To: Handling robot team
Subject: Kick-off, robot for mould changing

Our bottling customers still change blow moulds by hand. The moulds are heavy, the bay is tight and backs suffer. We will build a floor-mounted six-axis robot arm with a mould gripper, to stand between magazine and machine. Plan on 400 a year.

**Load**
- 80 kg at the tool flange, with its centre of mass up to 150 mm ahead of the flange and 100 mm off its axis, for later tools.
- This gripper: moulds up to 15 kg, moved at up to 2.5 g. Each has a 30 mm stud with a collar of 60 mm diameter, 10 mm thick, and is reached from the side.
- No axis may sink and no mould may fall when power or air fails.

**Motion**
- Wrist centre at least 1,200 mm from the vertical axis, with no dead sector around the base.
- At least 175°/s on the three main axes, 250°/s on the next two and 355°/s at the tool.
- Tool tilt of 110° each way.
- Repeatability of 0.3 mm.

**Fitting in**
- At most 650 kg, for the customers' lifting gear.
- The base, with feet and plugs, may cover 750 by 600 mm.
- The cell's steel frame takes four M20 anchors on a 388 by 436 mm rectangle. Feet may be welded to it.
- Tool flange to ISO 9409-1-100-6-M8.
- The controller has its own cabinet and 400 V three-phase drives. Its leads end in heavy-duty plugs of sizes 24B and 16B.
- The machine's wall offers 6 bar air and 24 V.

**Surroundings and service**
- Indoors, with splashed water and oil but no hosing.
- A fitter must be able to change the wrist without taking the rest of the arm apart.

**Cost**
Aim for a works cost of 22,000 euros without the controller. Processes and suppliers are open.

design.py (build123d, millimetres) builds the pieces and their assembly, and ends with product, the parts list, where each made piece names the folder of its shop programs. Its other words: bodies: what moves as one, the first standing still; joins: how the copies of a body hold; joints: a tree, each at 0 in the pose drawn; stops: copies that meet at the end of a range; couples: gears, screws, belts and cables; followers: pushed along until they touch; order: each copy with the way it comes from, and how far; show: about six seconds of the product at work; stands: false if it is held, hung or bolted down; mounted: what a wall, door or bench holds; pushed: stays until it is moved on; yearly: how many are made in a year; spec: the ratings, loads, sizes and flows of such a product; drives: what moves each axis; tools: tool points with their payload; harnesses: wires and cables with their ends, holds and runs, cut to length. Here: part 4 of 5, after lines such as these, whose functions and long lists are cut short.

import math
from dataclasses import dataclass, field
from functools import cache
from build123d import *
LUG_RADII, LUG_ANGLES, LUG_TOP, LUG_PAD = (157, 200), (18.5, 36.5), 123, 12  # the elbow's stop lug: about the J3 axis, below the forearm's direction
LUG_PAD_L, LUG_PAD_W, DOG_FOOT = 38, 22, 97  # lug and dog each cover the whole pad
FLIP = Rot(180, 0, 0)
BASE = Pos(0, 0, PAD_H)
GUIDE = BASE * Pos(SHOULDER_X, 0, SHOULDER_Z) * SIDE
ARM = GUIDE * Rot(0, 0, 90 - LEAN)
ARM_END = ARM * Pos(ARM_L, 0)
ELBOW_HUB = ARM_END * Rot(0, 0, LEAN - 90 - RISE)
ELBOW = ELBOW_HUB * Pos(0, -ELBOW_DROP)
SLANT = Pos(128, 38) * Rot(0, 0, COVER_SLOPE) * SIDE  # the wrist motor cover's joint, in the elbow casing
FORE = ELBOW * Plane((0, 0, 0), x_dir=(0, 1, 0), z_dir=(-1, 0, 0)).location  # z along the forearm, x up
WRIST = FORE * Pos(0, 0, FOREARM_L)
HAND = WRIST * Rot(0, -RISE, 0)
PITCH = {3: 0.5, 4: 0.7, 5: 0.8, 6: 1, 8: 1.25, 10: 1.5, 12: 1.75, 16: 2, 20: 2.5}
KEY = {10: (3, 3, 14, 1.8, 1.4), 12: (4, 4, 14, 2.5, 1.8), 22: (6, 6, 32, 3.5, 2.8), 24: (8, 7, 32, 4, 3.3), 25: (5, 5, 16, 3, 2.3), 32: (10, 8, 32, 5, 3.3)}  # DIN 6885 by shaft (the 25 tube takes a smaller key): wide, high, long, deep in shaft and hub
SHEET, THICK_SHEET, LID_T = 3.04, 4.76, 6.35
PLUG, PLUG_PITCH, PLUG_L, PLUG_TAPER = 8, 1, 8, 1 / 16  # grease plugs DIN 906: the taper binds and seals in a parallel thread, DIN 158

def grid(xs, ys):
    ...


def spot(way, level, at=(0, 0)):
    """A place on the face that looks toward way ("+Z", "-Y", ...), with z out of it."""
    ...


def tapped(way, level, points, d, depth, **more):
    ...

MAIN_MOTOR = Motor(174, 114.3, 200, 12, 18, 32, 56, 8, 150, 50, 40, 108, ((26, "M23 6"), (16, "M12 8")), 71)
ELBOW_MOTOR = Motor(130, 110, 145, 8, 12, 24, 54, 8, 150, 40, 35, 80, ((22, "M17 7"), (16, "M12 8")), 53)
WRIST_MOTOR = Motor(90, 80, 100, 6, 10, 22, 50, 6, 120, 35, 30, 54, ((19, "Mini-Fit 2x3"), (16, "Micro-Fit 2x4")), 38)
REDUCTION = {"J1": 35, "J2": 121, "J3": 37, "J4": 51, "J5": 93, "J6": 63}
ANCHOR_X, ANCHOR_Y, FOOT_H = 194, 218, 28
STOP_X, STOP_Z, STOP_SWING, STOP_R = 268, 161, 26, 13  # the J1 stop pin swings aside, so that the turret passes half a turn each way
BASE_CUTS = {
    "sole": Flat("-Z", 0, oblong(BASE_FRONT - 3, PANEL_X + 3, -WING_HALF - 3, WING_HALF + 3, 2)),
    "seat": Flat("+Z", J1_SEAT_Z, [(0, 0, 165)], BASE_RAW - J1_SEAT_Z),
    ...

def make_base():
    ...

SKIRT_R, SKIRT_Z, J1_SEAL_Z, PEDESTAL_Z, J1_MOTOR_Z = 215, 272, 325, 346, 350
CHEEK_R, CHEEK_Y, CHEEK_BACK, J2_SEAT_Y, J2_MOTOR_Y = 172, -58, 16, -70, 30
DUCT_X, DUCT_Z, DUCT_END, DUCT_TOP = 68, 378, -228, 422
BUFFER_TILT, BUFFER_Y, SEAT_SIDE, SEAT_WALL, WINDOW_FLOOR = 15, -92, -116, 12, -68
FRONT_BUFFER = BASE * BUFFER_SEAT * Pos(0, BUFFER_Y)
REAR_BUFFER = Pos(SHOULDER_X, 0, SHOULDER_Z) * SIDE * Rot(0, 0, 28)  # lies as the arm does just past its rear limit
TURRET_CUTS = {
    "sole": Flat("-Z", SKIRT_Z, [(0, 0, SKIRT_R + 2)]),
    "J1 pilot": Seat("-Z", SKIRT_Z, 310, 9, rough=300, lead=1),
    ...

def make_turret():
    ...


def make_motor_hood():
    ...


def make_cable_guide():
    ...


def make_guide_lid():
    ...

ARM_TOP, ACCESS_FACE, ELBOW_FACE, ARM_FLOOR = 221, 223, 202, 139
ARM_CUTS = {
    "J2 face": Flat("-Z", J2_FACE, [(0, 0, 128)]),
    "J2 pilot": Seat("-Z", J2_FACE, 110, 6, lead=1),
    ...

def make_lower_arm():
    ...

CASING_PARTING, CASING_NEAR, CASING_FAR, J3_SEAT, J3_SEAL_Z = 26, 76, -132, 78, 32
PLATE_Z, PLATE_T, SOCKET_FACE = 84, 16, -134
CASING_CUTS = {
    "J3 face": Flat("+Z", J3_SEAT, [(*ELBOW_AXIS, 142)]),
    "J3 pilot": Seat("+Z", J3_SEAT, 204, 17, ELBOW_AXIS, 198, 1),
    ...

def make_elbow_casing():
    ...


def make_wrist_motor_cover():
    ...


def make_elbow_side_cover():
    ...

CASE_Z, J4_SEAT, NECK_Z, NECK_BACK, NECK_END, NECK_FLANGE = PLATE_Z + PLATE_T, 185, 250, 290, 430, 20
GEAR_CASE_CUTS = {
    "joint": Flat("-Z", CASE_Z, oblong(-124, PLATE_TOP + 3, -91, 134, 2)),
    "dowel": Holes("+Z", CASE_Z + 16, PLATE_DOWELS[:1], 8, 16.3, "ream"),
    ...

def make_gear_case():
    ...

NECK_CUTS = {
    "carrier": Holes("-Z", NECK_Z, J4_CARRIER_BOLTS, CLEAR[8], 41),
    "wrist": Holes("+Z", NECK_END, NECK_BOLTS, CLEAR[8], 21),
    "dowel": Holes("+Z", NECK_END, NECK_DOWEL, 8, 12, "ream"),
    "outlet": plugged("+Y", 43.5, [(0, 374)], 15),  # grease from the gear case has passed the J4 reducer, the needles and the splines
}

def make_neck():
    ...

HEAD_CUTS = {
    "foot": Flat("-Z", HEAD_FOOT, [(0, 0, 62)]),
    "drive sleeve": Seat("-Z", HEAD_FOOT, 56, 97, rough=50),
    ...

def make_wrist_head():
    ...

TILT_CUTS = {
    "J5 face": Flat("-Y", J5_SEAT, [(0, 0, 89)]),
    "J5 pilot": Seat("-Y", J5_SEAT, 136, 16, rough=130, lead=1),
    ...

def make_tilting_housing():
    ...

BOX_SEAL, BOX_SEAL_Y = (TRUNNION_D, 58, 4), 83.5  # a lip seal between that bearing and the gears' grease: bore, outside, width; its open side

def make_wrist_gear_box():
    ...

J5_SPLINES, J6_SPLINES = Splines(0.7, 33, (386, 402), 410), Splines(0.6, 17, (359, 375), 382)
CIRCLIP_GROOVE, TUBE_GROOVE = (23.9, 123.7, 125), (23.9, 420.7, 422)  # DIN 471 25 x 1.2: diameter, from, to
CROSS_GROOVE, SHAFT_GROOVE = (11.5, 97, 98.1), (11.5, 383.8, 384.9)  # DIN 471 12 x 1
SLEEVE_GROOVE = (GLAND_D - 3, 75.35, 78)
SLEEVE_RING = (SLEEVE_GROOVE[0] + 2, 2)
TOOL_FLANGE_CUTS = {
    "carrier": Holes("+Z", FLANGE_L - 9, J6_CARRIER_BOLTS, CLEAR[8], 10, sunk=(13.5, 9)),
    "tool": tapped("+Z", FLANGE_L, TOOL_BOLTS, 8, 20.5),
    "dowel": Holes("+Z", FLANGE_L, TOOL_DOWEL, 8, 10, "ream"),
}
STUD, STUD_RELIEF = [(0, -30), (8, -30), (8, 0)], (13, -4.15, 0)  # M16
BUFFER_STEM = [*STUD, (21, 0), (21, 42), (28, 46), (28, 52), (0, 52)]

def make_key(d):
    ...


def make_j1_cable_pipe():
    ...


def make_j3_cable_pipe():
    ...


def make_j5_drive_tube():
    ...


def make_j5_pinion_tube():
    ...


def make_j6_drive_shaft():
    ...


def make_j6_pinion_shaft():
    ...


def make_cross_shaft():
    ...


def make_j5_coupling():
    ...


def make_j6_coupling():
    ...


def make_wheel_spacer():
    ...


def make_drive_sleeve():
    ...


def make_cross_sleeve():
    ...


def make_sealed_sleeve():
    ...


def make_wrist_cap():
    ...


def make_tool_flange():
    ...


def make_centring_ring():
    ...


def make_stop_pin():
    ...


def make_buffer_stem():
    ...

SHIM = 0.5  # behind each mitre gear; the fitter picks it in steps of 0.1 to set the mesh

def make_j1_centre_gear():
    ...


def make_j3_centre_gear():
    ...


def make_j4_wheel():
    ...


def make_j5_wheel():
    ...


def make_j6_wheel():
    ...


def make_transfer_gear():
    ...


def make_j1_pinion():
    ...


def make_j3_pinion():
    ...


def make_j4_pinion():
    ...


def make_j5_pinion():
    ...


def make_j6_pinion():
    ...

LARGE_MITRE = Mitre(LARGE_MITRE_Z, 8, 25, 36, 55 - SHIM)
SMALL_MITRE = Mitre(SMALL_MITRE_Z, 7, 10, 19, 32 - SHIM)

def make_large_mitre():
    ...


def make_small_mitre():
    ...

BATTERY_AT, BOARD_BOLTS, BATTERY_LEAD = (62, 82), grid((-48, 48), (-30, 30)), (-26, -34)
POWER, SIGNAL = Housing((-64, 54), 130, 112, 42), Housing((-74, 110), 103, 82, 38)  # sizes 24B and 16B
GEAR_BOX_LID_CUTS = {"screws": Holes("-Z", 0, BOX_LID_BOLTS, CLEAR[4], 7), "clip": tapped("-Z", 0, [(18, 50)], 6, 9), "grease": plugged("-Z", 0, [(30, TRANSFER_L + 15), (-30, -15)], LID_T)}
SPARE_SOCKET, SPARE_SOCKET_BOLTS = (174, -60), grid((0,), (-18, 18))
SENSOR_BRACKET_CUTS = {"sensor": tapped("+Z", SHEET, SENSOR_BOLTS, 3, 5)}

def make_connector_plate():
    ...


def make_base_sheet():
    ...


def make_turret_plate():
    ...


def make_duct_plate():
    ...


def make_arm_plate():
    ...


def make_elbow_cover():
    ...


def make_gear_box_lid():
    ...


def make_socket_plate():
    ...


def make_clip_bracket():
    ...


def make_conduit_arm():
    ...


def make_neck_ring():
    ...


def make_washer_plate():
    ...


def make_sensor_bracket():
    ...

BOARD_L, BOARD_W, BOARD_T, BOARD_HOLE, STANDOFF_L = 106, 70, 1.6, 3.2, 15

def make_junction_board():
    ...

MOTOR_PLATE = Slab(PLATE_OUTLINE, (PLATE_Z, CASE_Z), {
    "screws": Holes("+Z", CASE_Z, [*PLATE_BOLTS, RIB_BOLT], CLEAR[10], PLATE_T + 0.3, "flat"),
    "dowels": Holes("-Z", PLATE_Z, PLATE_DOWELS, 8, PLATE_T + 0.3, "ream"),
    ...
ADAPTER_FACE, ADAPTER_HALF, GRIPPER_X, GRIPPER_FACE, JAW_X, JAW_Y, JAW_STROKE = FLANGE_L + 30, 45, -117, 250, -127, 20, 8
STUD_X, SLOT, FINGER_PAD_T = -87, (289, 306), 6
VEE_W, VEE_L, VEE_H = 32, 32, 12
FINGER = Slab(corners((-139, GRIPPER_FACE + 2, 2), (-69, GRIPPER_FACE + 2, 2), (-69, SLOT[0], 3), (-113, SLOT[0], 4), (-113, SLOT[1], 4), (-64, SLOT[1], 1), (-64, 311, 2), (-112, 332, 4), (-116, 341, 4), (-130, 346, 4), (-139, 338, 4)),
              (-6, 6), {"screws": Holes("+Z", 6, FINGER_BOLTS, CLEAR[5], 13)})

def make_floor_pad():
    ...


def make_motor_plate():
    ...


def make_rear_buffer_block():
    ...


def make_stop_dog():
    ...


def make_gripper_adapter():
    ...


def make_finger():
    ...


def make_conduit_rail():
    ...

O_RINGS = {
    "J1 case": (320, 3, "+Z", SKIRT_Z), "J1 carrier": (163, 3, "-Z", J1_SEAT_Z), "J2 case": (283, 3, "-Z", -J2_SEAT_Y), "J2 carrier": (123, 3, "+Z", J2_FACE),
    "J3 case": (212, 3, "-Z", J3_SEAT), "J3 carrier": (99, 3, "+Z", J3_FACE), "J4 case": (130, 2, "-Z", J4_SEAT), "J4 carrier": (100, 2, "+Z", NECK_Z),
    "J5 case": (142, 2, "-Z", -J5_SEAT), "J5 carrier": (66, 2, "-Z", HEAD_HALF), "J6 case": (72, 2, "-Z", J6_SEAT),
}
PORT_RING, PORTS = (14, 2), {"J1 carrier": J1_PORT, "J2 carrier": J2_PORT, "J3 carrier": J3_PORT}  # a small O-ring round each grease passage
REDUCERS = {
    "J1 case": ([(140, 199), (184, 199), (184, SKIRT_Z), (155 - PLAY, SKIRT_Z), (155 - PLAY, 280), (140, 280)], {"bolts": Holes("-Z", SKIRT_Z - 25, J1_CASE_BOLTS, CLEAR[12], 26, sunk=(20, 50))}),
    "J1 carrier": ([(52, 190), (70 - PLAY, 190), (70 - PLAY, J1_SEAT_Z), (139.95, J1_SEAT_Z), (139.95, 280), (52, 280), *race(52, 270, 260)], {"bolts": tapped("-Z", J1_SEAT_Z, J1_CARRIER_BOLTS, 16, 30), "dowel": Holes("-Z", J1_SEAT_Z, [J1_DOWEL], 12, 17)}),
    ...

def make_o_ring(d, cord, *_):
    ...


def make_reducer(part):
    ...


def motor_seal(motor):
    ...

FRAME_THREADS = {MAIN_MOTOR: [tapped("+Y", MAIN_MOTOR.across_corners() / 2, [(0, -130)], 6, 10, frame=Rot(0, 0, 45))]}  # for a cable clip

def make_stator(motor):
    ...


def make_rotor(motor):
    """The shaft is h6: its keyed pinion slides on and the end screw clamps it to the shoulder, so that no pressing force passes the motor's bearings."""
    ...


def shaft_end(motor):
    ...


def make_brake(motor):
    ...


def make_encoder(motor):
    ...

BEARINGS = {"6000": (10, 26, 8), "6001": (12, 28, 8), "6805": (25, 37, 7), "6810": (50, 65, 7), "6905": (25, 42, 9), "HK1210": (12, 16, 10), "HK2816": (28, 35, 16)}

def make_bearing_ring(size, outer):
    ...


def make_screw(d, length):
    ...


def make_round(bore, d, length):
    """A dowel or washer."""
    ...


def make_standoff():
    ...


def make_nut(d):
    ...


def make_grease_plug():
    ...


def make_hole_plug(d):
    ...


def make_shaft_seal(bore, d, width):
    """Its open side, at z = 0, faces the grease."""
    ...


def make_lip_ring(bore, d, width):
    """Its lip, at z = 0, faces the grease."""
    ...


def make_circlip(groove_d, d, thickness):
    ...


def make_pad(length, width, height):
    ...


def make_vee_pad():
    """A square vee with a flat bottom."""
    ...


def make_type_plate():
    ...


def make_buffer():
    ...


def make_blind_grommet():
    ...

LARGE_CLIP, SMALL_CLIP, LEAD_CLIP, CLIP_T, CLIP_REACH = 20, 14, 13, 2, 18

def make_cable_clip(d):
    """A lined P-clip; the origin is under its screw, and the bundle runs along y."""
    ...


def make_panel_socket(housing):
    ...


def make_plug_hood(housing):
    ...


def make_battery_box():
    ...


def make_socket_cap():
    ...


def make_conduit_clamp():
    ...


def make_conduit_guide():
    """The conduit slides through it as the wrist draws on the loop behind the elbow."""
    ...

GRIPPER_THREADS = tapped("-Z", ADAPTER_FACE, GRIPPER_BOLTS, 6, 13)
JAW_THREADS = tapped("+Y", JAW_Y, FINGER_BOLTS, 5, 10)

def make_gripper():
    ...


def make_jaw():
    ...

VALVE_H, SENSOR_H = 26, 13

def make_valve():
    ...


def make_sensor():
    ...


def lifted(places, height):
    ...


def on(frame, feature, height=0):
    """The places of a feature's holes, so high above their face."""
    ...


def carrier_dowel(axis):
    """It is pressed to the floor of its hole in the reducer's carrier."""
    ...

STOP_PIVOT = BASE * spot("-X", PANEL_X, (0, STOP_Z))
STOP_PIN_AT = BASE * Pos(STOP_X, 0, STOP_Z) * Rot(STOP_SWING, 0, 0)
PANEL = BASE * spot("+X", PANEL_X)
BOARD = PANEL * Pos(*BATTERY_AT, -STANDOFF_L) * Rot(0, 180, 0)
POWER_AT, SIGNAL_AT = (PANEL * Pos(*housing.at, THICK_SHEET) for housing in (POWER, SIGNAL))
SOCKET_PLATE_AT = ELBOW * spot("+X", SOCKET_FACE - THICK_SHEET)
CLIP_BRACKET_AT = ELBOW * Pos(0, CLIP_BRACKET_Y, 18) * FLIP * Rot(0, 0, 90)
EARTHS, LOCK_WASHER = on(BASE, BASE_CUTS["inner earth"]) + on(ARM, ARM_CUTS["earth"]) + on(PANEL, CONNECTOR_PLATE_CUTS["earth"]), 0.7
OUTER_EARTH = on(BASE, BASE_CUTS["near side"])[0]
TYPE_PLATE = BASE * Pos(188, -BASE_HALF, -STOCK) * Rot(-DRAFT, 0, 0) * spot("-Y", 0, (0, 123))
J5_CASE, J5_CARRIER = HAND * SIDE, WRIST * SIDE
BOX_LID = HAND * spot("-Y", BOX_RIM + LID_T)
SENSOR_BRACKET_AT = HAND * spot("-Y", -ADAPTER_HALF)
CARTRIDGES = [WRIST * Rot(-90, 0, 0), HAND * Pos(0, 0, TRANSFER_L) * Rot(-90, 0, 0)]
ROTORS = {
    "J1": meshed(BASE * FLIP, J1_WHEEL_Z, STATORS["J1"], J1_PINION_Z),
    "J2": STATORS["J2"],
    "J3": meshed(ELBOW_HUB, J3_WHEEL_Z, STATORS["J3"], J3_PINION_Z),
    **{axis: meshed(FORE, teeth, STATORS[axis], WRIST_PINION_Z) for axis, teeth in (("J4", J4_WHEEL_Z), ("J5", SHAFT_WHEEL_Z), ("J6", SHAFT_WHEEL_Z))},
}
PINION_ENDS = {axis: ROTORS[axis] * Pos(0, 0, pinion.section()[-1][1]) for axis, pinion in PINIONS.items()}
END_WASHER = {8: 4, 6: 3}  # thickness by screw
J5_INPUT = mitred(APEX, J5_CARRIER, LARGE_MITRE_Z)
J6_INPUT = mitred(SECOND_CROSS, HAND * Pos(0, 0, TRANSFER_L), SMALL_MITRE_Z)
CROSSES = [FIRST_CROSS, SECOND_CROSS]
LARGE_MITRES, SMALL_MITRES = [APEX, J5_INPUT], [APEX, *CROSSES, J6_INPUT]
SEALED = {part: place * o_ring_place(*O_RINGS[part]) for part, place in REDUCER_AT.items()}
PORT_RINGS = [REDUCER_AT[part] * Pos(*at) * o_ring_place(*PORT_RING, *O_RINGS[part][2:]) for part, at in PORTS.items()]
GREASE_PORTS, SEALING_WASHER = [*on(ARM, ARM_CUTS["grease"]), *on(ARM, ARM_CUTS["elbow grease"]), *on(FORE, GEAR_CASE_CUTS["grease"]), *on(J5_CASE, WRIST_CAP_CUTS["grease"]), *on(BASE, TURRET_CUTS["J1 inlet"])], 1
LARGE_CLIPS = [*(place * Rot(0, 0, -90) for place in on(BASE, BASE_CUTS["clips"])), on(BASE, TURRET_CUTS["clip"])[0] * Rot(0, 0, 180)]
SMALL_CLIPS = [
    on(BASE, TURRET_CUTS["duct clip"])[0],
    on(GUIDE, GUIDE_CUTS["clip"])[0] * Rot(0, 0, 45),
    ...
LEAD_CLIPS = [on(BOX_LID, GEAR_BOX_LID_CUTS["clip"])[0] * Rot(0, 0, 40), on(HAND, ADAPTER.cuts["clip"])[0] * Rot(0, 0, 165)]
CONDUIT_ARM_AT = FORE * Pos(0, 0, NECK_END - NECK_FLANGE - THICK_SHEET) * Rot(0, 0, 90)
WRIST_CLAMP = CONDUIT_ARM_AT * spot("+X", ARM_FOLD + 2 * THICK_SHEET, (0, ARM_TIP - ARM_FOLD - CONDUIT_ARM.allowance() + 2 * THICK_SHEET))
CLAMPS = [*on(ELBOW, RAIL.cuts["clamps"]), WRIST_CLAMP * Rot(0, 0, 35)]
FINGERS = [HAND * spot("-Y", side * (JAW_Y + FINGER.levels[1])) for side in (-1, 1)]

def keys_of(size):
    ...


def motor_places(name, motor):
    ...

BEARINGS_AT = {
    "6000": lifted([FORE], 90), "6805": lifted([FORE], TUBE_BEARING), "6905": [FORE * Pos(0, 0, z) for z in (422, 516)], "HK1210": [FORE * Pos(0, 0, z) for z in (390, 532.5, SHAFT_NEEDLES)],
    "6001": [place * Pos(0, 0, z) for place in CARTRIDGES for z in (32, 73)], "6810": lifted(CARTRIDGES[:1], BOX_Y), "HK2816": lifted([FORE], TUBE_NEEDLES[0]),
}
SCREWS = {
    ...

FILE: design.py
    "Sensor screw": (3, 16, "flange", on(SENSOR_BRACKET_AT, SENSOR_BRACKET_CUTS["sensor"], SENSOR_H)),
    "Near finger screw": (5, 20, "near jaw", on(FINGERS[0], FINGER.cuts["screws"])),
    "Far finger screw": (5, 20, "far jaw", on(HAND, JAW_THREADS, 2 * FINGER.levels[1])),
}
PLACES = {
    **{name: screw[3] for name, screw in SCREWS.items()},
    **{f"Bearing {size} {ring_}": places for size, places in BEARINGS_AT.items() for ring_ in ("inner", "outer")},
    **motor_places("Main motor", MAIN_MOTOR), **motor_places("Elbow motor", ELBOW_MOTOR), **motor_places("Wrist motor", WRIST_MOTOR),
    "Floor pad": [Pos(x, y) * Rot(0, 0, 90 + math.copysign(90, x)) for x, y in grid((-ANCHOR_X, ANCHOR_X), (-ANCHOR_Y, ANCHOR_Y))],
    "Port O-ring": PORT_RINGS, "Sealing washer": GREASE_PORTS, "Earth lock washer": EARTHS,
    "Grease plug": on(BASE, BASE_CUTS["J1 outlet"]) + on(BASE, TURRET_CUTS["grease"]) + on(ELBOW, CASING_CUTS["J3 outlet"]) + on(FORE, GEAR_CASE_CUTS["outlet"]) + on(FORE, NECK_CUTS["outlet"])
    + on(WRIST, HEAD_CUTS["outlet"], -0.5) + on(HAND, TILT_CUTS["inlet"]) + on(HAND, TILT_CUTS["outlet"]) + on(BOX_LID, GEAR_BOX_LID_CUTS["grease"], 2) + on(HAND, REDUCERS["J6 case"][1]["grease"]),
    "Base plug": on(BASE, BASE_CUTS["tooling"]), "Casing plug": on(ELBOW, CASING_CUTS["near tooling"]) + on(ELBOW, CASING_CUTS["far tooling"]),
    "Stop shim": [STOP_PIN_AT * spot("-X", -STOP_R), STOP_PIN_AT * spot("+X", STOP_R)],
    "Anchor washer": on(BASE, BASE_CUTS["anchors"]),
    "Standoff": [BOARD * Pos(*p, -STANDOFF_L) for p in BOARD_BOLTS],
    "Large clip": LARGE_CLIPS, "Small clip": SMALL_CLIPS, "Lead clip": LEAD_CLIPS,
    "Conduit guide": CLAMPS[:2], "Conduit clamp": CLAMPS[2:],
    "Large dowel": carrier_dowel("J1") + carrier_dowel("J2") + on(BASE, TURRET_CUTS["buffer dowels"], -15),
    "Small dowel": carrier_dowel("J3") + on(FORE, NECK_CUTS["dowel"], -12) + on(HAND, TOOL_FLANGE_CUTS["dowel"], -10),
    "Long dowel": on(FORE, MOTOR_PLATE.cuts["dowels"], -PLATE_T - 8),
    "Wrist pinion washer": [PINION_ENDS[axis] for axis in ("J4", "J5", "J6")],
    "Tube key": keys_of(25), "Shaft key": keys_of(10), "Hub key": keys_of(12),
    "Large mitre": LARGE_MITRES, "Large shim": lifted(LARGE_MITRES, LARGE_MITRE.back),
    "Small mitre": SMALL_MITRES, "Small shim": lifted(SMALL_MITRES, SMALL_MITRE.back),
    "Cross shaft": CROSSES, "Transfer gear": CROSSES, "Small circlip": [*lifted(CROSSES, CROSS_GROOVE[1]), FORE * Pos(0, 0, SHAFT_GROOVE[2]) * FLIP],
    "Large circlip": [FORE * Pos(0, 0, z) * FLIP for *_, z in (CIRCLIP_GROOVE, TUBE_GROOVE)],
    "Washer plate": [FORE * Pos(0, 0, NECK_END - NECK_FLANGE - SHEET) * Rot(0, 0, turn) for turn in (180, 270)],
    "Elbow stop pad": [ELBOW_HUB * Rot(0, 0, 180 + angle) * spot(way, 0, (sum(LUG_RADII) / 2, (LUG_TOP + DOG_FOOT) / 2)) for angle, way in zip(LUG_ANGLES, ("-Y", "+Y"))],
    "Vee pad": [HAND * spot(way, y, (STUD_X, SLOT[0] - 2.5 - VEE_L / 2)) for way, y in (("+Y", -JAW_Y), ("-Y", JAW_Y))],
    "Jaw": [HAND * Pos(2 * JAW_X, 0) * Rot(0, 0, 180), HAND],
    "Finger": FINGERS,
    "Finger pad": [place * spot("-Y", SLOT[1], (STUD_X, 0)) for place in FINGERS],
}
REAR_PAD = BASE * REAR_BUFFER * spot("+Y", -84, (222, 90))


def screw_of(name):
    return make_screw(*SCREWS[name][:2])


if __name__ == "__main__":
    assembly = Compound(children=[
        BASE * make_base(),  # Base-1
        BASE * make_j1_cable_pipe(),  # J1 cable pipe-1
        TYPE_PLATE * make_type_plate(),  # Type plate-1
        OUTER_EARTH * make_round(8.4, 16, 1.6),  # Outer earth washer-1
        STOP_PIN_AT * make_stop_pin(),  # Stop pin-1
        STOP_PIVOT * make_round(6, 10, 90),  # Stop pivot-1
        PANEL * make_connector_plate(),  # Connector plate-1
        BASE * Pos(0, 0, -SHEET) * make_base_sheet(),  # Base sheet-1
        BOARD * make_junction_board(),  # Junction board-1
        PANEL * Pos(*BATTERY_AT, THICK_SHEET) * make_battery_box(),  # Battery box-1
        BASE * make_turret(),  # Turret-1
        BASE * make_motor_hood(),  # Motor hood-1
        BASE * make_stop_dog(),  # Stop dog-1
        BASE * make_j1_centre_gear(),  # J1 centre gear-1
        ROTORS["J1"] * make_j1_pinion(),  # J1 pinion-1
        BASE * spot("-Y", CHEEK_Y - 2) * make_turret_plate(),  # Turret plate-1
        BASE * Pos(0, 0, DUCT_TOP) * make_duct_plate(),  # Duct plate-1
        FRONT_BUFFER * Pos(0, 0, -SEAT_WALL) * Rot(0, 0, 90) * FLIP * make_nut(16),  # Buffer nut-1
        FRONT_BUFFER * make_buffer_stem(),  # Buffer stem-1
        FRONT_BUFFER * Pos(0, 0, BUFFER_STEM[-1][1]) * make_buffer(),  # Buffer-1
        BASE * REAR_BUFFER * make_rear_buffer_block(),  # Rear buffer block-1
        GUIDE * make_cable_guide(),  # Cable guide-1
        GUIDE * make_guide_lid(),  # Guide lid-1
        ARM * make_lower_arm(),  # Lower arm-1
        ARM * Pos(0, 0, ACCESS_FACE) * make_arm_plate(),  # Arm plate-1
        ARM * Pos(0, 0, ELBOW_FACE) * make_elbow_cover(),  # Elbow cover-1
        ARM * Pos(*ARM_CUTS["elbow grease"].points[0], ELBOW_FACE) * make_blind_grommet(),  # Blind grommet-1
        ARM_END * make_j3_cable_pipe(),  # J3 cable pipe-1
        ELBOW * make_elbow_casing(),  # Elbow casing-1
        ELBOW * SLANT * make_wrist_motor_cover(),  # Wrist motor cover-1
        ELBOW * make_elbow_side_cover(),  # Elbow side cover-1
        ELBOW * make_conduit_rail(),  # Conduit rail-1
        CONDUIT_ARM_AT * make_conduit_arm(),  # Conduit arm-1
        WRIST_CLAMP * Pos(0, 0, -THICK_SHEET) * FLIP * make_nut(8),  # Clamp nut-1
        SOCKET_PLATE_AT * make_socket_plate(),  # Socket plate-1
        SOCKET_PLATE_AT * Pos(*SPARE_SOCKET) * FLIP * make_socket_cap(),  # Socket cap-1
        CLIP_BRACKET_AT * make_clip_bracket(),  # Clip bracket-1
        ELBOW_HUB * FLIP * make_j3_centre_gear(),  # J3 centre gear-1
        ROTORS["J3"] * make_j3_pinion(),  # J3 pinion-1
        ROTORS["J4"] * make_j4_pinion(),  # J4 pinion-1
        ROTORS["J5"] * make_j5_pinion(),  # J5 pinion-1
        ROTORS["J6"] * make_j6_pinion(),  # J6 pinion-1
        FORE * make_motor_plate(),  # Motor plate-1
        FORE * make_gear_case(),  # Gear case-1
        FORE * make_j4_wheel(),  # J4 wheel-1
        FORE * make_j5_wheel(),  # J5 wheel-1
        FORE * make_j6_wheel(),  # J6 wheel-1
        FORE * make_wheel_spacer(),  # Wheel spacer-1
        *[place * make_circlip(CIRCLIP_GROOVE[0], 30, 1.2) for place in PLACES["Large circlip"]],  # Large circlip
        *[place * make_circlip(CROSS_GROOVE[0], 15, 1) for place in PLACES["Small circlip"]],  # Small circlip
        FORE * make_j5_drive_tube(),  # J5 drive tube-1
        FORE * make_j6_drive_shaft(),  # J6 drive shaft-1
        FORE * make_j5_coupling(),  # J5 coupling-1
        FORE * make_j6_coupling(),  # J6 coupling-1
        FORE * make_j5_pinion_tube(),  # J5 pinion tube-1
        FORE * make_j6_pinion_shaft(),  # J6 pinion shaft-1
        FORE * make_drive_sleeve(),  # Drive sleeve-1
        FORE * make_neck(),  # Neck-1
        FORE * Pos(0, 0, NECK_BACK) * make_neck_ring(),  # Neck ring-1
        *[place * make_washer_plate() for place in PLACES["Washer plate"]],  # Washer plate
        FORE * Pos(0, 0, J5_SPLINES.face[0] - 1) * make_round(12.1, 20, 1),  # Thrust washer-1
        FORE * Pos(0, 0, 543) * make_round(12.2, 21, 3.45),  # Thrust bearing housing race-1
        FORE * Pos(0, 0, 546.5) * make_round(12, 21, 1.5),  # Thrust bearing shaft race-1
        WRIST * make_wrist_head(),  # Wrist head-1
        J5_CASE * make_wrist_cap(),  # Wrist cap-1
        BOX_LID * make_gear_box_lid(),  # Gear box lid-1
        HAND * make_tilting_housing(),  # Tilting housing-1
        HAND * make_wrist_gear_box(),  # Wrist gear box-1
        HAND * make_tool_flange(),  # Tool flange-1
        HAND * make_centring_ring(),  # Centring ring-1
        HAND * make_gripper_adapter(),  # Gripper adapter-1
        HAND * make_gripper(),  # Gripper-1
        HAND * make_valve(),  # Valve-1
        SENSOR_BRACKET_AT * make_sensor_bracket(),  # Sensor bracket-1
        SENSOR_BRACKET_AT * Pos(0, 0, SHEET) * make_sensor(),  # Sensor-1
        BASE * make_reducer("J1 case"),  # J1 reducer case-1
        BASE * make_reducer("J1 carrier"),  # J1 reducer carrier-1
        BASE * make_reducer("J1 input"),  # J1 reducer input-1
        GUIDE * make_reducer("J2 case"),  # J2 reducer case-1
        ARM * make_reducer("J2 carrier"),  # J2 reducer carrier-1
        ROTORS["J2"] * make_reducer("J2 input"),  # J2 reducer input-1
        ELBOW_HUB * make_reducer("J3 case"),  # J3 reducer case-1
        ARM_END * make_reducer("J3 carrier"),  # J3 reducer carrier-1
        ELBOW_HUB * make_reducer("J3 input"),  # J3 reducer input-1
        FORE * make_reducer("J4 case"),  # J4 reducer case-1
        FORE * make_reducer("J4 carrier"),  # J4 reducer carrier-1
        FORE * make_reducer("J4 input"),  # J4 reducer input-1
        J5_CASE * make_reducer("J5 case"),  # J5 reducer case-1
        J5_CARRIER * make_reducer("J5 carrier"),  # J5 reducer carrier-1
        J5_INPUT * make_reducer("J5 input"),  # J5 reducer input-1
        HAND * make_reducer("J6 case"),  # J6 reducer case-1
        HAND * make_reducer("J6 carrier"),  # J6 reducer carrier-1
        J6_INPUT * make_reducer("J6 input"),  # J6 reducer input-1
        SEALED["J1 case"] * make_o_ring(*O_RINGS["J1 case"]),  # J1 case O-ring-1
        SEALED["J1 carrier"] * make_o_ring(*O_RINGS["J1 carrier"]),  # J1 carrier O-ring-1
        SEALED["J2 case"] * make_o_ring(*O_RINGS["J2 case"]),  # J2 case O-ring-1
        SEALED["J2 carrier"] * make_o_ring(*O_RINGS["J2 carrier"]),  # J2 carrier O-ring-1
        SEALED["J3 case"] * make_o_ring(*O_RINGS["J3 case"]),  # J3 case O-ring-1
        SEALED["J3 carrier"] * make_o_ring(*O_RINGS["J3 carrier"]),  # J3 carrier O-ring-1
        SEALED["J4 case"] * make_o_ring(*O_RINGS["J4 case"]),  # J4 case O-ring-1
        SEALED["J4 carrier"] * make_o_ring(*O_RINGS["J4 carrier"]),  # J4 carrier O-ring-1
        SEALED["J5 case"] * make_o_ring(*O_RINGS["J5 case"]),  # J5 case O-ring-1
        SEALED["J5 carrier"] * make_o_ring(*O_RINGS["J5 carrier"]),  # J5 carrier O-ring-1
        SEALED["J6 case"] * make_o_ring(*O_RINGS["J6 case"]),  # J6 case O-ring-1
        BASE * Pos(0, 0, J1_SEAL_Z) * make_shaft_seal(70, 90, 10),  # J1 shaft seal-1
        ELBOW_HUB * Pos(0, 0, J3_SEAL_Z) * FLIP * make_shaft_seal(50, 72, 8),  # J3 shaft seal-1
        FORE * Pos(0, 0, 419) * FLIP * make_shaft_seal(25, 42, 7),  # Wrist shaft seal-1
        FORE * Pos(0, 0, 390) * FLIP * make_lip_ring(12, 16, 3),  # Lip ring-1
        HAND * spot("-Y", BOX_SEAL_Y) * make_lip_ring(*BOX_SEAL),  # Gear box seal-1
        PINION_ENDS["J1"] * make_round(8.4, 40, END_WASHER[8]),  # J1 pinion washer-1
        PINION_ENDS["J3"] * make_round(8.4, 30, END_WASHER[8]),  # J3 pinion washer-1
        REAR_PAD * make_pad(48, 32, 8),  # Rear buffer pad-1
        *[place * make_pad(LUG_PAD_L, LUG_PAD_W, LUG_PAD) for place in PLACES["Elbow stop pad"]],  # Elbow stop pad
        *[place * make_floor_pad() for place in PLACES["Floor pad"]],  # Floor pad
        *[place * make_round(6.4, 11, LOCK_WASHER) for place in EARTHS],  # Earth lock washer
        *[place * make_o_ring(*PORT_RING) for place in PORT_RINGS],  # Port O-ring
        *[place * make_round(8.2, 14, SEALING_WASHER) for place in GREASE_PORTS],  # Sealing washer
        *[place * make_grease_plug() for place in PLACES["Grease plug"]],  # Grease plug
        *[place * make_hole_plug(9) for place in PLACES["Base plug"]],  # Base plug
        *[place * make_round(10.2, 16, 1.2) for place in PLACES["Stop shim"]],  # Stop shim
        *[place * make_hole_plug(8) for place in PLACES["Casing plug"]],  # Casing plug
        POWER_AT * make_panel_socket(POWER),  # Power socket-1
        POWER_AT * make_plug_hood(POWER),  # Power hood-1
        SIGNAL_AT * make_panel_socket(SIGNAL),  # Panel socket-1
        SIGNAL_AT * make_plug_hood(SIGNAL),  # Plug hood-1
        *[place * make_standoff() for place in PLACES["Standoff"]],  # Standoff
        *[place * make_cable_clip(LARGE_CLIP) for place in LARGE_CLIPS],  # Large clip
        *[place * make_cable_clip(SMALL_CLIP) for place in SMALL_CLIPS],  # Small clip
        *[place * make_cable_clip(LEAD_CLIP) for place in LEAD_CLIPS],  # Lead clip
        *[place * make_conduit_clamp() for place in PLACES["Conduit clamp"]],  # Conduit clamp
        *[place * make_conduit_guide() for place in PLACES["Conduit guide"]],  # Conduit guide
        *[place * make_large_mitre() for place in PLACES["Large mitre"]],  # Large mitre
        *[place * make_small_mitre() for place in PLACES["Small mitre"]],  # Small mitre
        *[place * make_round(25.1, 35, SHIM) for place in PLACES["Large shim"]],  # Large shim
        *[place * make_round(10.1, 16, SHIM) for place in PLACES["Small shim"]],  # Small shim
        CARTRIDGES[0] * make_cross_sleeve(),  # Cross sleeve-1
        CARTRIDGES[1] * make_sealed_sleeve(),  # Sealed sleeve-1
        CARTRIDGES[1] * Pos(0, 0, sum(SLEEVE_GROOVE[1:]) / 2) * make_o_ring(*SLEEVE_RING),  # Sleeve O-ring-1
        *[place * make_cross_shaft() for place in PLACES["Cross shaft"]],  # Cross shaft
        *[place * make_transfer_gear() for place in PLACES["Transfer gear"]],  # Transfer gear
        *[place * make_jaw() for place in PLACES["Jaw"]],  # Jaw
        *[place * make_finger() for place in PLACES["Finger"]],  # Finger
        *[place * make_pad(42, 12, FINGER_PAD_T) for place in PLACES["Finger pad"]],  # Finger pad
        *[place * make_vee_pad() for place in PLACES["Vee pad"]],  # Vee pad
        *[place * make_round(21, 37, 3) for place in PLACES["Anchor washer"]],  # Anchor washer
        *[place * make_round(6.4, 28, END_WASHER[6]) for place in PLACES["Wrist pinion washer"]],  # Wrist pinion washer
        *[place * make_round(0, 12, 30) for place in PLACES["Large dowel"]],  # Large dowel
        *[place * make_round(0, 8, 20) for place in PLACES["Small dowel"]],  # Small dowel
        *[place * make_round(0, 8, 32) for place in PLACES["Long dowel"]],  # Long dowel
        *[place * make_key(25) for place in PLACES["Tube key"]],  # Tube key
        *[place * make_key(10) for place in PLACES["Shaft key"]],  # Shaft key
        *[place * make_key(12) for place in PLACES["Hub key"]],  # Hub key
        *[place * make_stator(MAIN_MOTOR) for place in PLACES["Main motor stator"]],  # Main motor stator
        *[place * make_rotor(MAIN_MOTOR) for place in PLACES["Main motor rotor"]],  # Main motor rotor
        *[place * make_brake(MAIN_MOTOR) for place in PLACES["Main motor brake"]],  # Main motor brake
        *[place * make_encoder(MAIN_MOTOR) for place in PLACES["Main motor encoder"]],  # Main motor encoder
        *[place * make_key(MAIN_MOTOR.shaft) for place in PLACES["Main motor key"]],  # Main motor key
        *[place * make_o_ring(*motor_seal(MAIN_MOTOR)) for place in PLACES["Main motor O-ring"]],  # Main motor O-ring
        *[place * make_stator(ELBOW_MOTOR) for place in PLACES["Elbow motor stator"]],  # Elbow motor stator
        *[place * make_rotor(ELBOW_MOTOR) for place in PLACES["Elbow motor rotor"]],  # Elbow motor rotor
        *[place * make_brake(ELBOW_MOTOR) for place in PLACES["Elbow motor brake"]],  # Elbow motor brake
        *[place * make_encoder(ELBOW_MOTOR) for place in PLACES["Elbow motor encoder"]],  # Elbow motor encoder
        *[place * make_key(ELBOW_MOTOR.shaft) for place in PLACES["Elbow motor key"]],  # Elbow motor key
        *[place * make_o_ring(*motor_seal(ELBOW_MOTOR)) for place in PLACES["Elbow motor O-ring"]],  # Elbow motor O-ring
        *[place * make_stator(WRIST_MOTOR) for place in PLACES["Wrist motor stator"]],  # Wrist motor stator
        *[place * make_rotor(WRIST_MOTOR) for place in PLACES["Wrist motor rotor"]],  # Wrist motor rotor
        *[place * make_brake(WRIST_MOTOR) for place in PLACES["Wrist motor brake"]],  # Wrist motor brake
        *[place * make_encoder(WRIST_MOTOR) for place in PLACES["Wrist motor encoder"]],  # Wrist motor encoder
        *[place * make_key(WRIST_MOTOR.shaft) for place in PLACES["Wrist motor key"]],  # Wrist motor key
        *[place * make_o_ring(*motor_seal(WRIST_MOTOR)) for place in PLACES["Wrist motor O-ring"]],  # Wrist motor O-ring
        *[place * make_bearing_ring("6000", False) for place in PLACES["Bearing 6000 inner"]],  # Bearing 6000 inner
        *[place * make_bearing_ring("6000", True) for place in PLACES["Bearing 6000 outer"]],  # Bearing 6000 outer
        *[place * make_bearing_ring("6001", False) for place in PLACES["Bearing 6001 inner"]],  # Bearing 6001 inner
        *[place * make_bearing_ring("6001", True) for place in PLACES["Bearing 6001 outer"]],  # Bearing 6001 outer
        *[place * make_bearing_ring("6805", False) for place in PLACES["Bearing 6805 inner"]],  # Bearing 6805 inner
        *[place * make_bearing_ring("6805", True) for place in PLACES["Bearing 6805 outer"]],  # Bearing 6805 outer
        *[place * make_bearing_ring("6810", False) for place in PLACES["Bearing 6810 inner"]],  # Bearing 6810 inner
        *[place * make_bearing_ring("6810", True) for place in PLACES["Bearing 6810 outer"]],  # Bearing 6810 outer
        *[place * make_bearing_ring("6905", False) for place in PLACES["Bearing 6905 inner"]],  # Bearing 6905 inner
        *[place * make_bearing_ring("6905", True) for place in PLACES["Bearing 6905 outer"]],  # Bearing 6905 outer
        *[place * make_bearing_ring("HK1210", False) for place in PLACES["Bearing HK1210 inner"]],  # Bearing HK1210 inner
        *[place * make_bearing_ring("HK1210", True) for place in PLACES["Bearing HK1210 outer"]],  # Bearing HK1210 outer
        *[place * make_bearing_ring("HK2816", False) for place in PLACES["Bearing HK2816 inner"]],  # Bearing HK2816 inner
        *[place * make_bearing_ring("HK2816", True) for place in PLACES["Bearing HK2816 outer"]],  # Bearing HK2816 outer
        *[place * screw_of("Anchor screw") for place in PLACES["Anchor screw"]],  # Anchor screw
        *[place * screw_of("J1 carrier screw") for place in PLACES["J1 carrier screw"]],  # J1 carrier screw
        *[place * screw_of("Base clip screw") for place in PLACES["Base clip screw"]],  # Base clip screw

        *[place * screw_of("Earth screw") for place in PLACES["Earth screw"]],  # Earth screw
        *[place * screw_of("Plate earth screw") for place in PLACES["Plate earth screw"]],  # Plate earth screw
        *[place * screw_of("Outer earth screw") for place in PLACES["Outer earth screw"]],  # Outer earth screw
        *[place * screw_of("Connector plate screw") for place in PLACES["Connector plate screw"]],  # Connector plate screw
        *[place * screw_of("Base sheet screw") for place in PLACES["Base sheet screw"]],  # Base sheet screw
        *[place * screw_of("Panel socket screw") for place in PLACES["Panel socket screw"]],  # Panel socket screw
        *[place * screw_of("Battery box screw") for place in PLACES["Battery box screw"]],  # Battery box screw
        *[place * screw_of("Board screw") for place in PLACES["Board screw"]],  # Board screw
        *[place * screw_of("J1 gear screw") for place in PLACES["J1 gear screw"]],  # J1 gear screw
        *[place * screw_of("J1 pinion screw") for place in PLACES["J1 pinion screw"]],  # J1 pinion screw
        *[place * screw_of("J1 case screw") for place in PLACES["J1 case screw"]],  # J1 case screw
        *[place * screw_of("J1 motor screw") for place in PLACES["J1 motor screw"]],  # J1 motor screw
        *[place * screw_of("Stop dog screw") for place in PLACES["Stop dog screw"]],  # Stop dog screw
        *[place * screw_of("Hood screw") for place in PLACES["Hood screw"]],  # Hood screw
        *[place * screw_of("Duct plate screw") for place in PLACES["Duct plate screw"]],  # Duct plate screw
        *[place * screw_of("Turret plate screw") for place in PLACES["Turret plate screw"]],  # Turret plate screw
        *[place * screw_of("Ledge screw") for place in PLACES["Ledge screw"]],  # Ledge screw
        *[place * screw_of("Dog ear screw") for place in PLACES["Dog ear screw"]],  # Dog ear screw
        *[place * screw_of("J1 grease screw") for place in PLACES["J1 grease screw"]],  # J1 grease screw
        *[place * screw_of("Buffer block screw") for place in PLACES["Buffer block screw"]],  # Buffer block screw
        *[place * screw_of("Turret clip screw") for place in PLACES["Turret clip screw"]],  # Turret clip screw
        *[place * screw_of("Duct clip screw") for place in PLACES["Duct clip screw"]],  # Duct clip screw
        *[place * screw_of("Guide clip screw") for place in PLACES["Guide clip screw"]],  # Guide clip screw
        *[place * screw_of("Motor clip screw") for place in PLACES["Motor clip screw"]],  # Motor clip screw
        *[place * screw_of("J2 case screw") for place in PLACES["J2 case screw"]],  # J2 case screw
        *[place * screw_of("J2 motor screw") for place in PLACES["J2 motor screw"]],  # J2 motor screw
        *[place * screw_of("Guide screw") for place in PLACES["Guide screw"]],  # Guide screw
        *[place * screw_of("Guide lid screw") for place in PLACES["Guide lid screw"]],  # Guide lid screw
        *[place * screw_of("J2 draw screw") for place in PLACES["J2 draw screw"]],  # J2 draw screw
        *[place * screw_of("J2 outer screw") for place in PLACES["J2 outer screw"]],  # J2 outer screw
        *[place * screw_of("J2 inner screw") for place in PLACES["J2 inner screw"]],  # J2 inner screw
        *[place * screw_of("J3 carrier screw") for place in PLACES["J3 carrier screw"]],  # J3 carrier screw
        *[place * screw_of("Arm grease screw") for place in PLACES["Arm grease screw"]],  # Arm grease screw
        *[place * screw_of("Arm clip screw") for place in PLACES["Arm clip screw"]],  # Arm clip screw
        *[place * screw_of("Arm earth screw") for place in PLACES["Arm earth screw"]],  # Arm earth screw
        *[place * screw_of("Arm plate screw") for place in PLACES["Arm plate screw"]],  # Arm plate screw
        *[place * screw_of("Elbow cover screw") for place in PLACES["Elbow cover screw"]],  # Elbow cover screw
        *[place * screw_of("Elbow corner screw") for place in PLACES["Elbow corner screw"]],  # Elbow corner screw
        *[place * screw_of("J3 gear screw") for place in PLACES["J3 gear screw"]],  # J3 gear screw
        *[place * screw_of("J3 pinion screw") for place in PLACES["J3 pinion screw"]],  # J3 pinion screw
        *[place * screw_of("J3 case screw") for place in PLACES["J3 case screw"]],  # J3 case screw
        *[place * screw_of("J3 motor screw") for place in PLACES["J3 motor screw"]],  # J3 motor screw
        *[place * screw_of("Clip bracket screw") for place in PLACES["Clip bracket screw"]],  # Clip bracket screw
        *[place * screw_of("Elbow clip screw") for place in PLACES["Elbow clip screw"]],  # Elbow clip screw
        *[place * screw_of("Side cover screw") for place in PLACES["Side cover screw"]],  # Side cover screw
        *[place * screw_of("Motor cover screw") for place in PLACES["Motor cover screw"]],  # Motor cover screw
        *[place * screw_of("Socket plate screw") for place in PLACES["Socket plate screw"]],  # Socket plate screw
        *[place * screw_of("Socket cap screw") for place in PLACES["Socket cap screw"]],  # Socket cap screw
        *[place * screw_of("Rail screw") for place in PLACES["Rail screw"]],  # Rail screw
        *[place * screw_of("Rail clamp screw") for place in PLACES["Rail clamp screw"]],  # Rail clamp screw
        *[place * screw_of("Wrist motor screw") for place in PLACES["Wrist motor screw"]],  # Wrist motor screw
        *[place * screw_of("Gear case screw") for place in PLACES["Gear case screw"]],  # Gear case screw
        *[place * screw_of("Gear case grease screw") for place in PLACES["Gear case grease screw"]],  # Gear case grease screw
        *[place * screw_of("Gear case rib screw") for place in PLACES["Gear case rib screw"]],  # Gear case rib screw
        *[place * screw_of("J4 case screw") for place in PLACES["J4 case screw"]],  # J4 case screw
        *[place * screw_of("J4 gear screw") for place in PLACES["J4 gear screw"]],  # J4 gear screw
        *[place * screw_of("J4 pinion screw") for place in PLACES["J4 pinion screw"]],  # J4 pinion screw
        *[place * screw_of("J5 pinion screw") for place in PLACES["J5 pinion screw"]],  # J5 pinion screw
        *[place * screw_of("J6 pinion screw") for place in PLACES["J6 pinion screw"]],  # J6 pinion screw
        *[place * screw_of("J4 carrier screw") for place in PLACES["J4 carrier screw"]],  # J4 carrier screw
        *[place * screw_of("Wrist head screw") for place in PLACES["Wrist head screw"]],  # Wrist head screw
        *[place * screw_of("Conduit arm screw") for place in PLACES["Conduit arm screw"]],  # Conduit arm screw
        *[place * screw_of("J5 carrier screw") for place in PLACES["J5 carrier screw"]],  # J5 carrier screw
        *[place * screw_of("J5 case screw") for place in PLACES["J5 case screw"]],  # J5 case screw
        *[place * screw_of("Wrist cap screw") for place in PLACES["Wrist cap screw"]],  # Wrist cap screw
        *[place * screw_of("Wrist grease screw") for place in PLACES["Wrist grease screw"]],  # Wrist grease screw
        *[place * screw_of("Gear box screw") for place in PLACES["Gear box screw"]],  # Gear box screw
        *[place * screw_of("Gear box lid screw") for place in PLACES["Gear box lid screw"]],  # Gear box lid screw
        *[place * screw_of("Lead clip screw") for place in PLACES["Lead clip screw"]],  # Lead clip screw
        *[place * screw_of("Adapter clip screw") for place in PLACES["Adapter clip screw"]],  # Adapter clip screw
        *[place * screw_of("Wrist clamp screw") for place in PLACES["Wrist clamp screw"]],  # Wrist clamp screw
        *[place * screw_of("J6 case screw") for place in PLACES["J6 case screw"]],  # J6 case screw
        *[place * screw_of("Tool flange screw") for place in PLACES["Tool flange screw"]],  # Tool flange screw
        *[place * screw_of("Adapter screw") for place in PLACES["Adapter screw"]],  # Adapter screw
        *[place * screw_of("Gripper screw") for place in PLACES["Gripper screw"]],  # Gripper screw
        *[place * screw_of("Valve screw") for place in PLACES["Valve screw"]],  # Valve screw
        *[place * screw_of("Sensor bracket screw") for place in PLACES["Sensor bracket screw"]],  # Sensor bracket screw
        *[place * screw_of("Sensor screw") for place in PLACES["Sensor screw"]],  # Sensor screw
        *[place * screw_of("Near finger screw") for place in PLACES["Near finger screw"]],  # Near finger screw
        *[place * screw_of("Far finger screw") for place in PLACES["Far finger screw"]],  # Far finger screw
    ])


# ---------------------------------------------------------------- the product: pieces
YELLOW, GREY, BLACK, STEEL, ALUMINIUM = "#f0cd0a paint", "#45484a paint", "blackened steel", "steel", "aluminium"
IRON, CAST_ALUMINIUM, GEAR_STEEL, SHAFT_STEEL, MILD, SHEET_STEEL, PLATE_ALUMINIUM = "ductile iron", "aluminium A356", "case-hardening steel 16MnCr5", "steel C45", "mild steel S235", "steel DC01", "aluminium 6061-T6"
MADE = [
    (IRON, GREY, ["Base"]),
    (IRON, YELLOW, ["Turret", "Lower arm", "Neck", "Wrist head", "Tilting housing", "Wrist gear box"]),
    (CAST_ALUMINIUM, YELLOW, ["Elbow casing", "Gear case", "Motor hood", "Cable guide", "Guide lid", "Wrist motor cover", "Elbow side cover"]),
    (GEAR_STEEL, STEEL, ["J1 centre gear", "J3 centre gear", "J4 wheel", "J5 wheel", "J6 wheel", "Transfer gear", "J1 pinion", "J3 pinion", "J4 pinion", "J5 pinion", "J6 pinion", "Large mitre", "Small mitre", "J6 pinion shaft", "J5 coupling", "J6 coupling"]),
    (SHAFT_STEEL, STEEL, ["J1 cable pipe", "J3 cable pipe", "J5 drive tube", "J5 pinion tube", "J6 drive shaft", "Cross shaft", "Wheel spacer", "Drive sleeve", "Cross sleeve", "Sealed sleeve"]),
    (SHAFT_STEEL, BLACK, ["Wrist cap", "Tool flange", "Centring ring", "Stop pin"]),
    (MILD, YELLOW, ["Buffer stem", "Rear buffer block", "Gear box lid", "Socket plate"]),
    (SHAFT_STEEL, YELLOW, ["Stop dog"]),
    (MILD, "#a4a6a5 paint", ["Floor pad"]),
    (MILD, "zinc steel", ["Conduit arm", "Clip bracket"]),
    (SHEET_STEEL, YELLOW, ["Turret plate", "Duct plate", "Arm plate", "Elbow cover"]),
    (MILD, GREY, ["Connector plate"]),
    (SHEET_STEEL, GREY, ["Base sheet"]),
    (SHEET_STEEL, "zinc steel", ["Sensor bracket", "Neck ring", "Washer plate"]),
    (PLATE_ALUMINIUM, YELLOW, ["Motor plate"]),
    (PLATE_ALUMINIUM, ALUMINIUM, ["Gripper adapter", "Finger", "Conduit rail"]),
    ("FR4", "green plastic", ["Junction board"]),
]
# Bought reducers: rated N m, and grams of case, carrier and input gear
REDUCER_DATA = {"J1": (1960, 23000, 30000, 2800), "J2": (3130, 11000, 32000, 1000), "J3": (1176, 7000, 9400, 1300), "J4": (380, 4400, 5600, 800), "J5": (380, 3000, 3200, 250), "J6": (240, 2700, 2200, 150)}
TORQUE_CONSTANT = {MAIN_MOTOR: 1.7, ELBOW_MOTOR: 1.5, WRIST_MOTOR: 1.5}  # N m/A: wound to reach their top speed on 400 V
EFFICIENCY = 0.8  # of an axis's gearing


def bought(name, material, finish, grams, *features):
    threads = [thread for feature in features if feature.kind == "tap" for thread in feature.threads()]
    return {"bought": name, "material": material, "finish": finish, "grams": grams, **({"threads": threads} if threads else {})}


def o_ring(d, cord, *_):
    return {"bought": f"ORING {d - cord}x{cord}"}


def parallel_key(d):
    wide, high, long, *_ = KEY[d]
    return bought(f"parallel key DIN6885 A {wide} x {high} x {long}, steel C45", STEEL, STEEL, round(wide * high * long * 0.0074, 1))


def motor_pieces(name, motor, rating, grams):
    unit = f"AC servo motor 400 V {rating}, {TORQUE_CONSTANT[motor]} N m/A, {motor.square} frame, with 90 V holding brake and 5 V absolute encoder"
    return {
        f"{name} stator": bought(unit, STEEL, "black paint", grams[0], *FRAME_THREADS.get(motor, ())),
        f"{name} rotor": bought(unit, STEEL, STEEL, grams[1], shaft_end(motor)),
        f"{name} brake": bought(unit, STEEL, "black paint", grams[2]),
        f"{name} encoder": bought(unit, "PC", "#c0281e plastic", grams[3]),
        f"{name} key": parallel_key(motor.shaft),
        f"{name} O-ring": o_ring(*motor_seal(motor)),
    }


def bearing(size):
    bore, d, width = BEARINGS[size]
    kind = f"needle roller bearing, open, {size}" if size.startswith("HK") else f"deep groove ball bearing {size}{'-2RS' * (size == '6810')} C3"
    return bought(f"{kind}, {bore} x {d} x {width}", STEEL, STEEL, round((d * d - bore * bore) * width * 0.002))


CONNECTOR = "heavy-duty connector size 16B, 16 poles: bulkhead socket and latched hood"
POWER_CONNECTOR = "heavy-duty connector size 24B 500 V, frame of six places with two modules of 4 x 40 A, a double module of 20 x 16 A, one of 12 x 10 A and a blank: bulkhead socket and latched hood"
GRIPPER = "parallel gripper with twin air cylinder, 8 mm a jaw, 500 N at 6 bar and 300 N on its grip-keeping springs alone, with end switches"
PIECES = {
    **{name: {"folder": name.lower().replace(" ", "_"), "material": material, "finish": finish} for material, finish, names in MADE for name in names},
    **{name: {"bought": f"ISO4762 M{d}x{length}", "finish": "zinc steel" if name in ("Anchor screw", "Wrist cap screw") else BLACK} for name, (d, length, *_) in SCREWS.items()},
    **{f"{axis} reducer {part}": bought(f"cycloidal reducer {axis}, {REDUCTION[axis]}:1, {rated} N m, with main bearings", STEEL, "black paint", weight, *REDUCERS[f"{axis} {part}"][1].values())
       for axis, (rated, *grams) in REDUCER_DATA.items() for part, weight in zip(("case", "carrier", "input"), grams)},
    **{f"{part} O-ring": o_ring(*seal) for part, seal in O_RINGS.items()},
    **{f"Bearing {size} {ring_}": bearing(size) for size in BEARINGS for ring_ in ("inner", "outer")},
    **motor_pieces("Main motor", MAIN_MOTOR, "5.5 kW, 30 N m at stall, 90 peak, 3600 rpm", (17000, 6500, 3000, 400)),
    **motor_pieces("Elbow motor", ELBOW_MOTOR, "3 kW, 15 N m at stall, 45 peak, 4000 rpm", (8700, 3700, 1300, 300)),
    **motor_pieces("Wrist motor", WRIST_MOTOR, "1.2 kW, 5.5 N m at stall, 16 peak, 4000 rpm", (3200, 1500, 500, 150)),
    "J1 shaft seal": bought("rotary shaft seal 70 x 90 x 10, type A, nbr", "rubber", "black rubber", 55),
    "J3 shaft seal": bought("rotary shaft seal 50 x 72 x 8, type A, nbr", "rubber", "black rubber", 37),
    "Wrist shaft seal": bought("rotary shaft seal 25 x 42 x 7, type A, nbr", "rubber", "black rubber", 13),
    "Lip ring": bought("lip seal for needle bearings G 12 x 16 x 3, nbr", "rubber", "black rubber", 0.6),
    "Gear box seal": bought("lip seal G 50 x 58 x 4, nbr", "rubber", "black rubber", 4.5),
    **{f"Thrust bearing {race_} race": bought("thrust ball bearing F12-21M, 12 x 21 x 5", STEEL, STEEL, grams) for race_, grams in (("housing", 3.5), ("shaft", 2))},
    "Thrust washer": bought("thrust washer 12 x 20 x 1, oil-filled sintered bronze", "phosphor bronze", "bronze", 1.4),
    "Large shim": bought("shim ring 25 x 35 x 0.5, steel, DIN 988", STEEL, STEEL, 1.8),
    "Small shim": bought("shim ring 10 x 16 x 0.5, steel, DIN 988", STEEL, STEEL, 0.5),
    "Type plate": bought("self-adhesive aluminium type plate 60 x 54", ALUMINIUM, ALUMINIUM, 4),
    "Outer earth washer": {"bought": "ISO7089 M8"},
    "Anchor washer": {"bought": "ISO7089 M20"},
    "J1 pinion washer": bought("hardened shaft end disc 40 x 4 for M8", STEEL, BLACK, 38),
    "J3 pinion washer": bought("hardened shaft end disc 30 x 4 for M8", STEEL, BLACK, 20),
    "Wrist pinion washer": bought("hardened shaft end disc 28 x 3 for M6", STEEL, BLACK, 14),
    "Earth lock washer": bought("toothed lock washer DIN 6797 A 6.4 x 11 x 0.7", "spring steel", "zinc steel", 0.3),
    "Stop pivot": bought("slotted pin ISO 8752, 10 x 90", STEEL, BLACK, 34),
    "Stop shim": bought("shim washer DIN 988 10 x 16 x 1.2", STEEL, STEEL, 1.1),  # its thickness is picked to suit the cast pocket
    "Large dowel": {"bought": "ISO2338 12x30"},
    "Small dowel": {"bought": "ISO2338 8x20"},
    "Long dowel": {"bought": "ISO2338 8x32"},
    "Tube key": parallel_key(25),
    "Shaft key": parallel_key(10),
    "Hub key": parallel_key(12),
    "Large circlip": {**bought("shaft circlip DIN 471 25 x 1.2, groove 23.9 x 1.3", "spring steel", BLACK, 2), "flexible": True},
    "Small circlip": {**bought("shaft circlip DIN 471 12 x 1, groove 11.5 x 1.1", "spring steel", BLACK, 0.5), "flexible": True},
    "Standoff": bought("brass pillar M3 x 15, tapped through", "brass", "brass", 2.6, tapped("-Z", 0, [(0, 0)], 3, STANDOFF_L / 2), tapped("+Z", STANDOFF_L, [(0, 0)], 3, STANDOFF_L / 2)),
    "Large clip": bought(f"cushioned cable clamp {LARGE_CLIP}, for M6", STEEL, "zinc steel", 14),
    "Small clip": bought(f"cushioned cable clamp {SMALL_CLIP}, for M6", STEEL, "zinc steel", 11),
    "Lead clip": bought(f"cushioned cable clamp {LEAD_CLIP}, for M6", STEEL, "zinc steel", 9),
    "Conduit guide": bought("sliding guide for corrugated conduit NW 32", "PA6", "black plastic", 60),
    "Conduit clamp": bought("system clamp for corrugated conduit NW 32", "PA6", "black plastic", 70),
    "Clamp nut": {"bought": "ISO4032 M8"},
    "Buffer nut": {"bought": "ISO4032 M16", "finish": BLACK},
    "Port O-ring": o_ring(*PORT_RING),
    "Sleeve O-ring": o_ring(*SLEEVE_RING),
    "Grease plug": {**bought("taper screw plug DIN906 M8x1, steel, hexagon socket 4", MILD, BLACK, 2.5),
                    "threads": [{"male": True, "d": PLUG, "pitch": PLUG_PITCH, "taper": "1:16", "from": (0, 0, 0), "to": (0, 0, -PLUG_L)}]},
    "Sealing washer": bought("copper washer DIN 7603 A 8 x 14 x 1", "copper", "copper", 0.9),
    "Base plug": bought("rubber stopper for a 9 hole, nbr", "rubber", "black rubber", 0.6),
    "Casing plug": bought("rubber stopper for an 8 hole, nbr", "rubber", "#f0cd0a plastic", 0.5),
    "Power socket": bought(POWER_CONNECTOR, ALUMINIUM, "grey paint", 260),
    "Power hood": bought(POWER_CONNECTOR, ALUMINIUM, "dark grey paint", 430),
    "Panel socket": bought(CONNECTOR, ALUMINIUM, "grey paint", 180),
    "Plug hood": bought(CONNECTOR, ALUMINIUM, "dark grey paint", 320),
    "Battery box": bought("panel battery box with four alkaline C cells, 6 V", "ABS", "black plastic", 420),
    "Socket cap": bought("blank cap in the place of an end-effector socket, unwired", ALUMINIUM, ALUMINIUM, 30),
    "Buffer": bought("rubber buffer 54 x 16", "rubber", "black rubber", 40),
    "Rear buffer pad": bought("polyurethane buffer pad 48 x 32 x 8, 95 Shore A", "rubber", "black rubber", 14),
    "Elbow stop pad": bought(f"polyurethane buffer pad {LUG_PAD_L} x {LUG_PAD_W} x {LUG_PAD}, 95 Shore A", "rubber", "black rubber", 12),
    "Finger pad": bought("polyurethane pad 42 x 12 x 6", "rubber", "#1f55b0 plastic", 4),  # the mould hangs on these by its collar
    "Vee pad": bought(f"polyurethane vee pad {VEE_W} x {VEE_L} x {VEE_H}, 90 degrees, 95 Shore A", "rubber", "black rubber", 10),  # and these clamp its stud
    "Blind grommet": bought("blind grommet for a 16 hole", "rubber", "black rubber", 2),
    "Gripper": bought(GRIPPER, ALUMINIUM, ALUMINIUM, 480, GRIPPER_THREADS),
    "Jaw": bought(GRIPPER, STEEL, STEEL, 55, JAW_THREADS),
    "Valve": bought("5/2 solenoid valve block 24 V 1 W, sprung to the gripping side, with sensor hub and purge outlet", "PA6", "black plastic", 140),
    "Sensor": bought("photoelectric sensor 24 V, with air purge and lead", "ABS", "#c9ccd0 plastic", 25),
}
STUD_THREAD = {"male": True, "d": 16, "pitch": PITCH[16], "from": (0, 0, STUD_RELIEF[1]), "to": (0, 0, STUD[0][1])}
PIECES["Buffer stem"]["threads"] = [STUD_THREAD]


def each(names):
    """The copies meant by a list of names; a piece's name stands for all of its copies."""
    copies = []
    for name in names.split(", "):
        copies += [f"{name}-{k + 1}" for k in range(len(PLACES.get(name, [0])))] if name in PIECES else [name]
    return copies


def point(frame, *p):
    return [round(v, 4) for v in (frame * Pos(*p)).position]


def direction(frame, way):
    return [round(v, 7) for v in (frame * spot(way, 0)).z_axis.direction]


# ---------------------------------------------------------------- the product: what moves
MOTOR_COPY = {"J1": "Main motor {}-1", "J2": "Main motor {}-2", "J3": "Elbow motor {}-1", "J4": "Wrist motor {}-1", "J5": "Wrist motor {}-2", "J6": "Wrist motor {}-3"}
WASHER_COPY = {"J1": "J1 pinion washer", "J3": "J3 pinion washer", "J4": "Wrist pinion washer-1", "J5": "Wrist pinion washer-2", "J6": "Wrist pinion washer-3"}


def motor(axes, parts="stator brake encoder O-ring"):
    return ", ".join(MOTOR_COPY[axis].format(part) for axis in axes.split() for part in parts.split())


BODIES = {
    "base": "Base, J1 reducer carrier",
    "stop pin": "Stop pin, Stop shim",
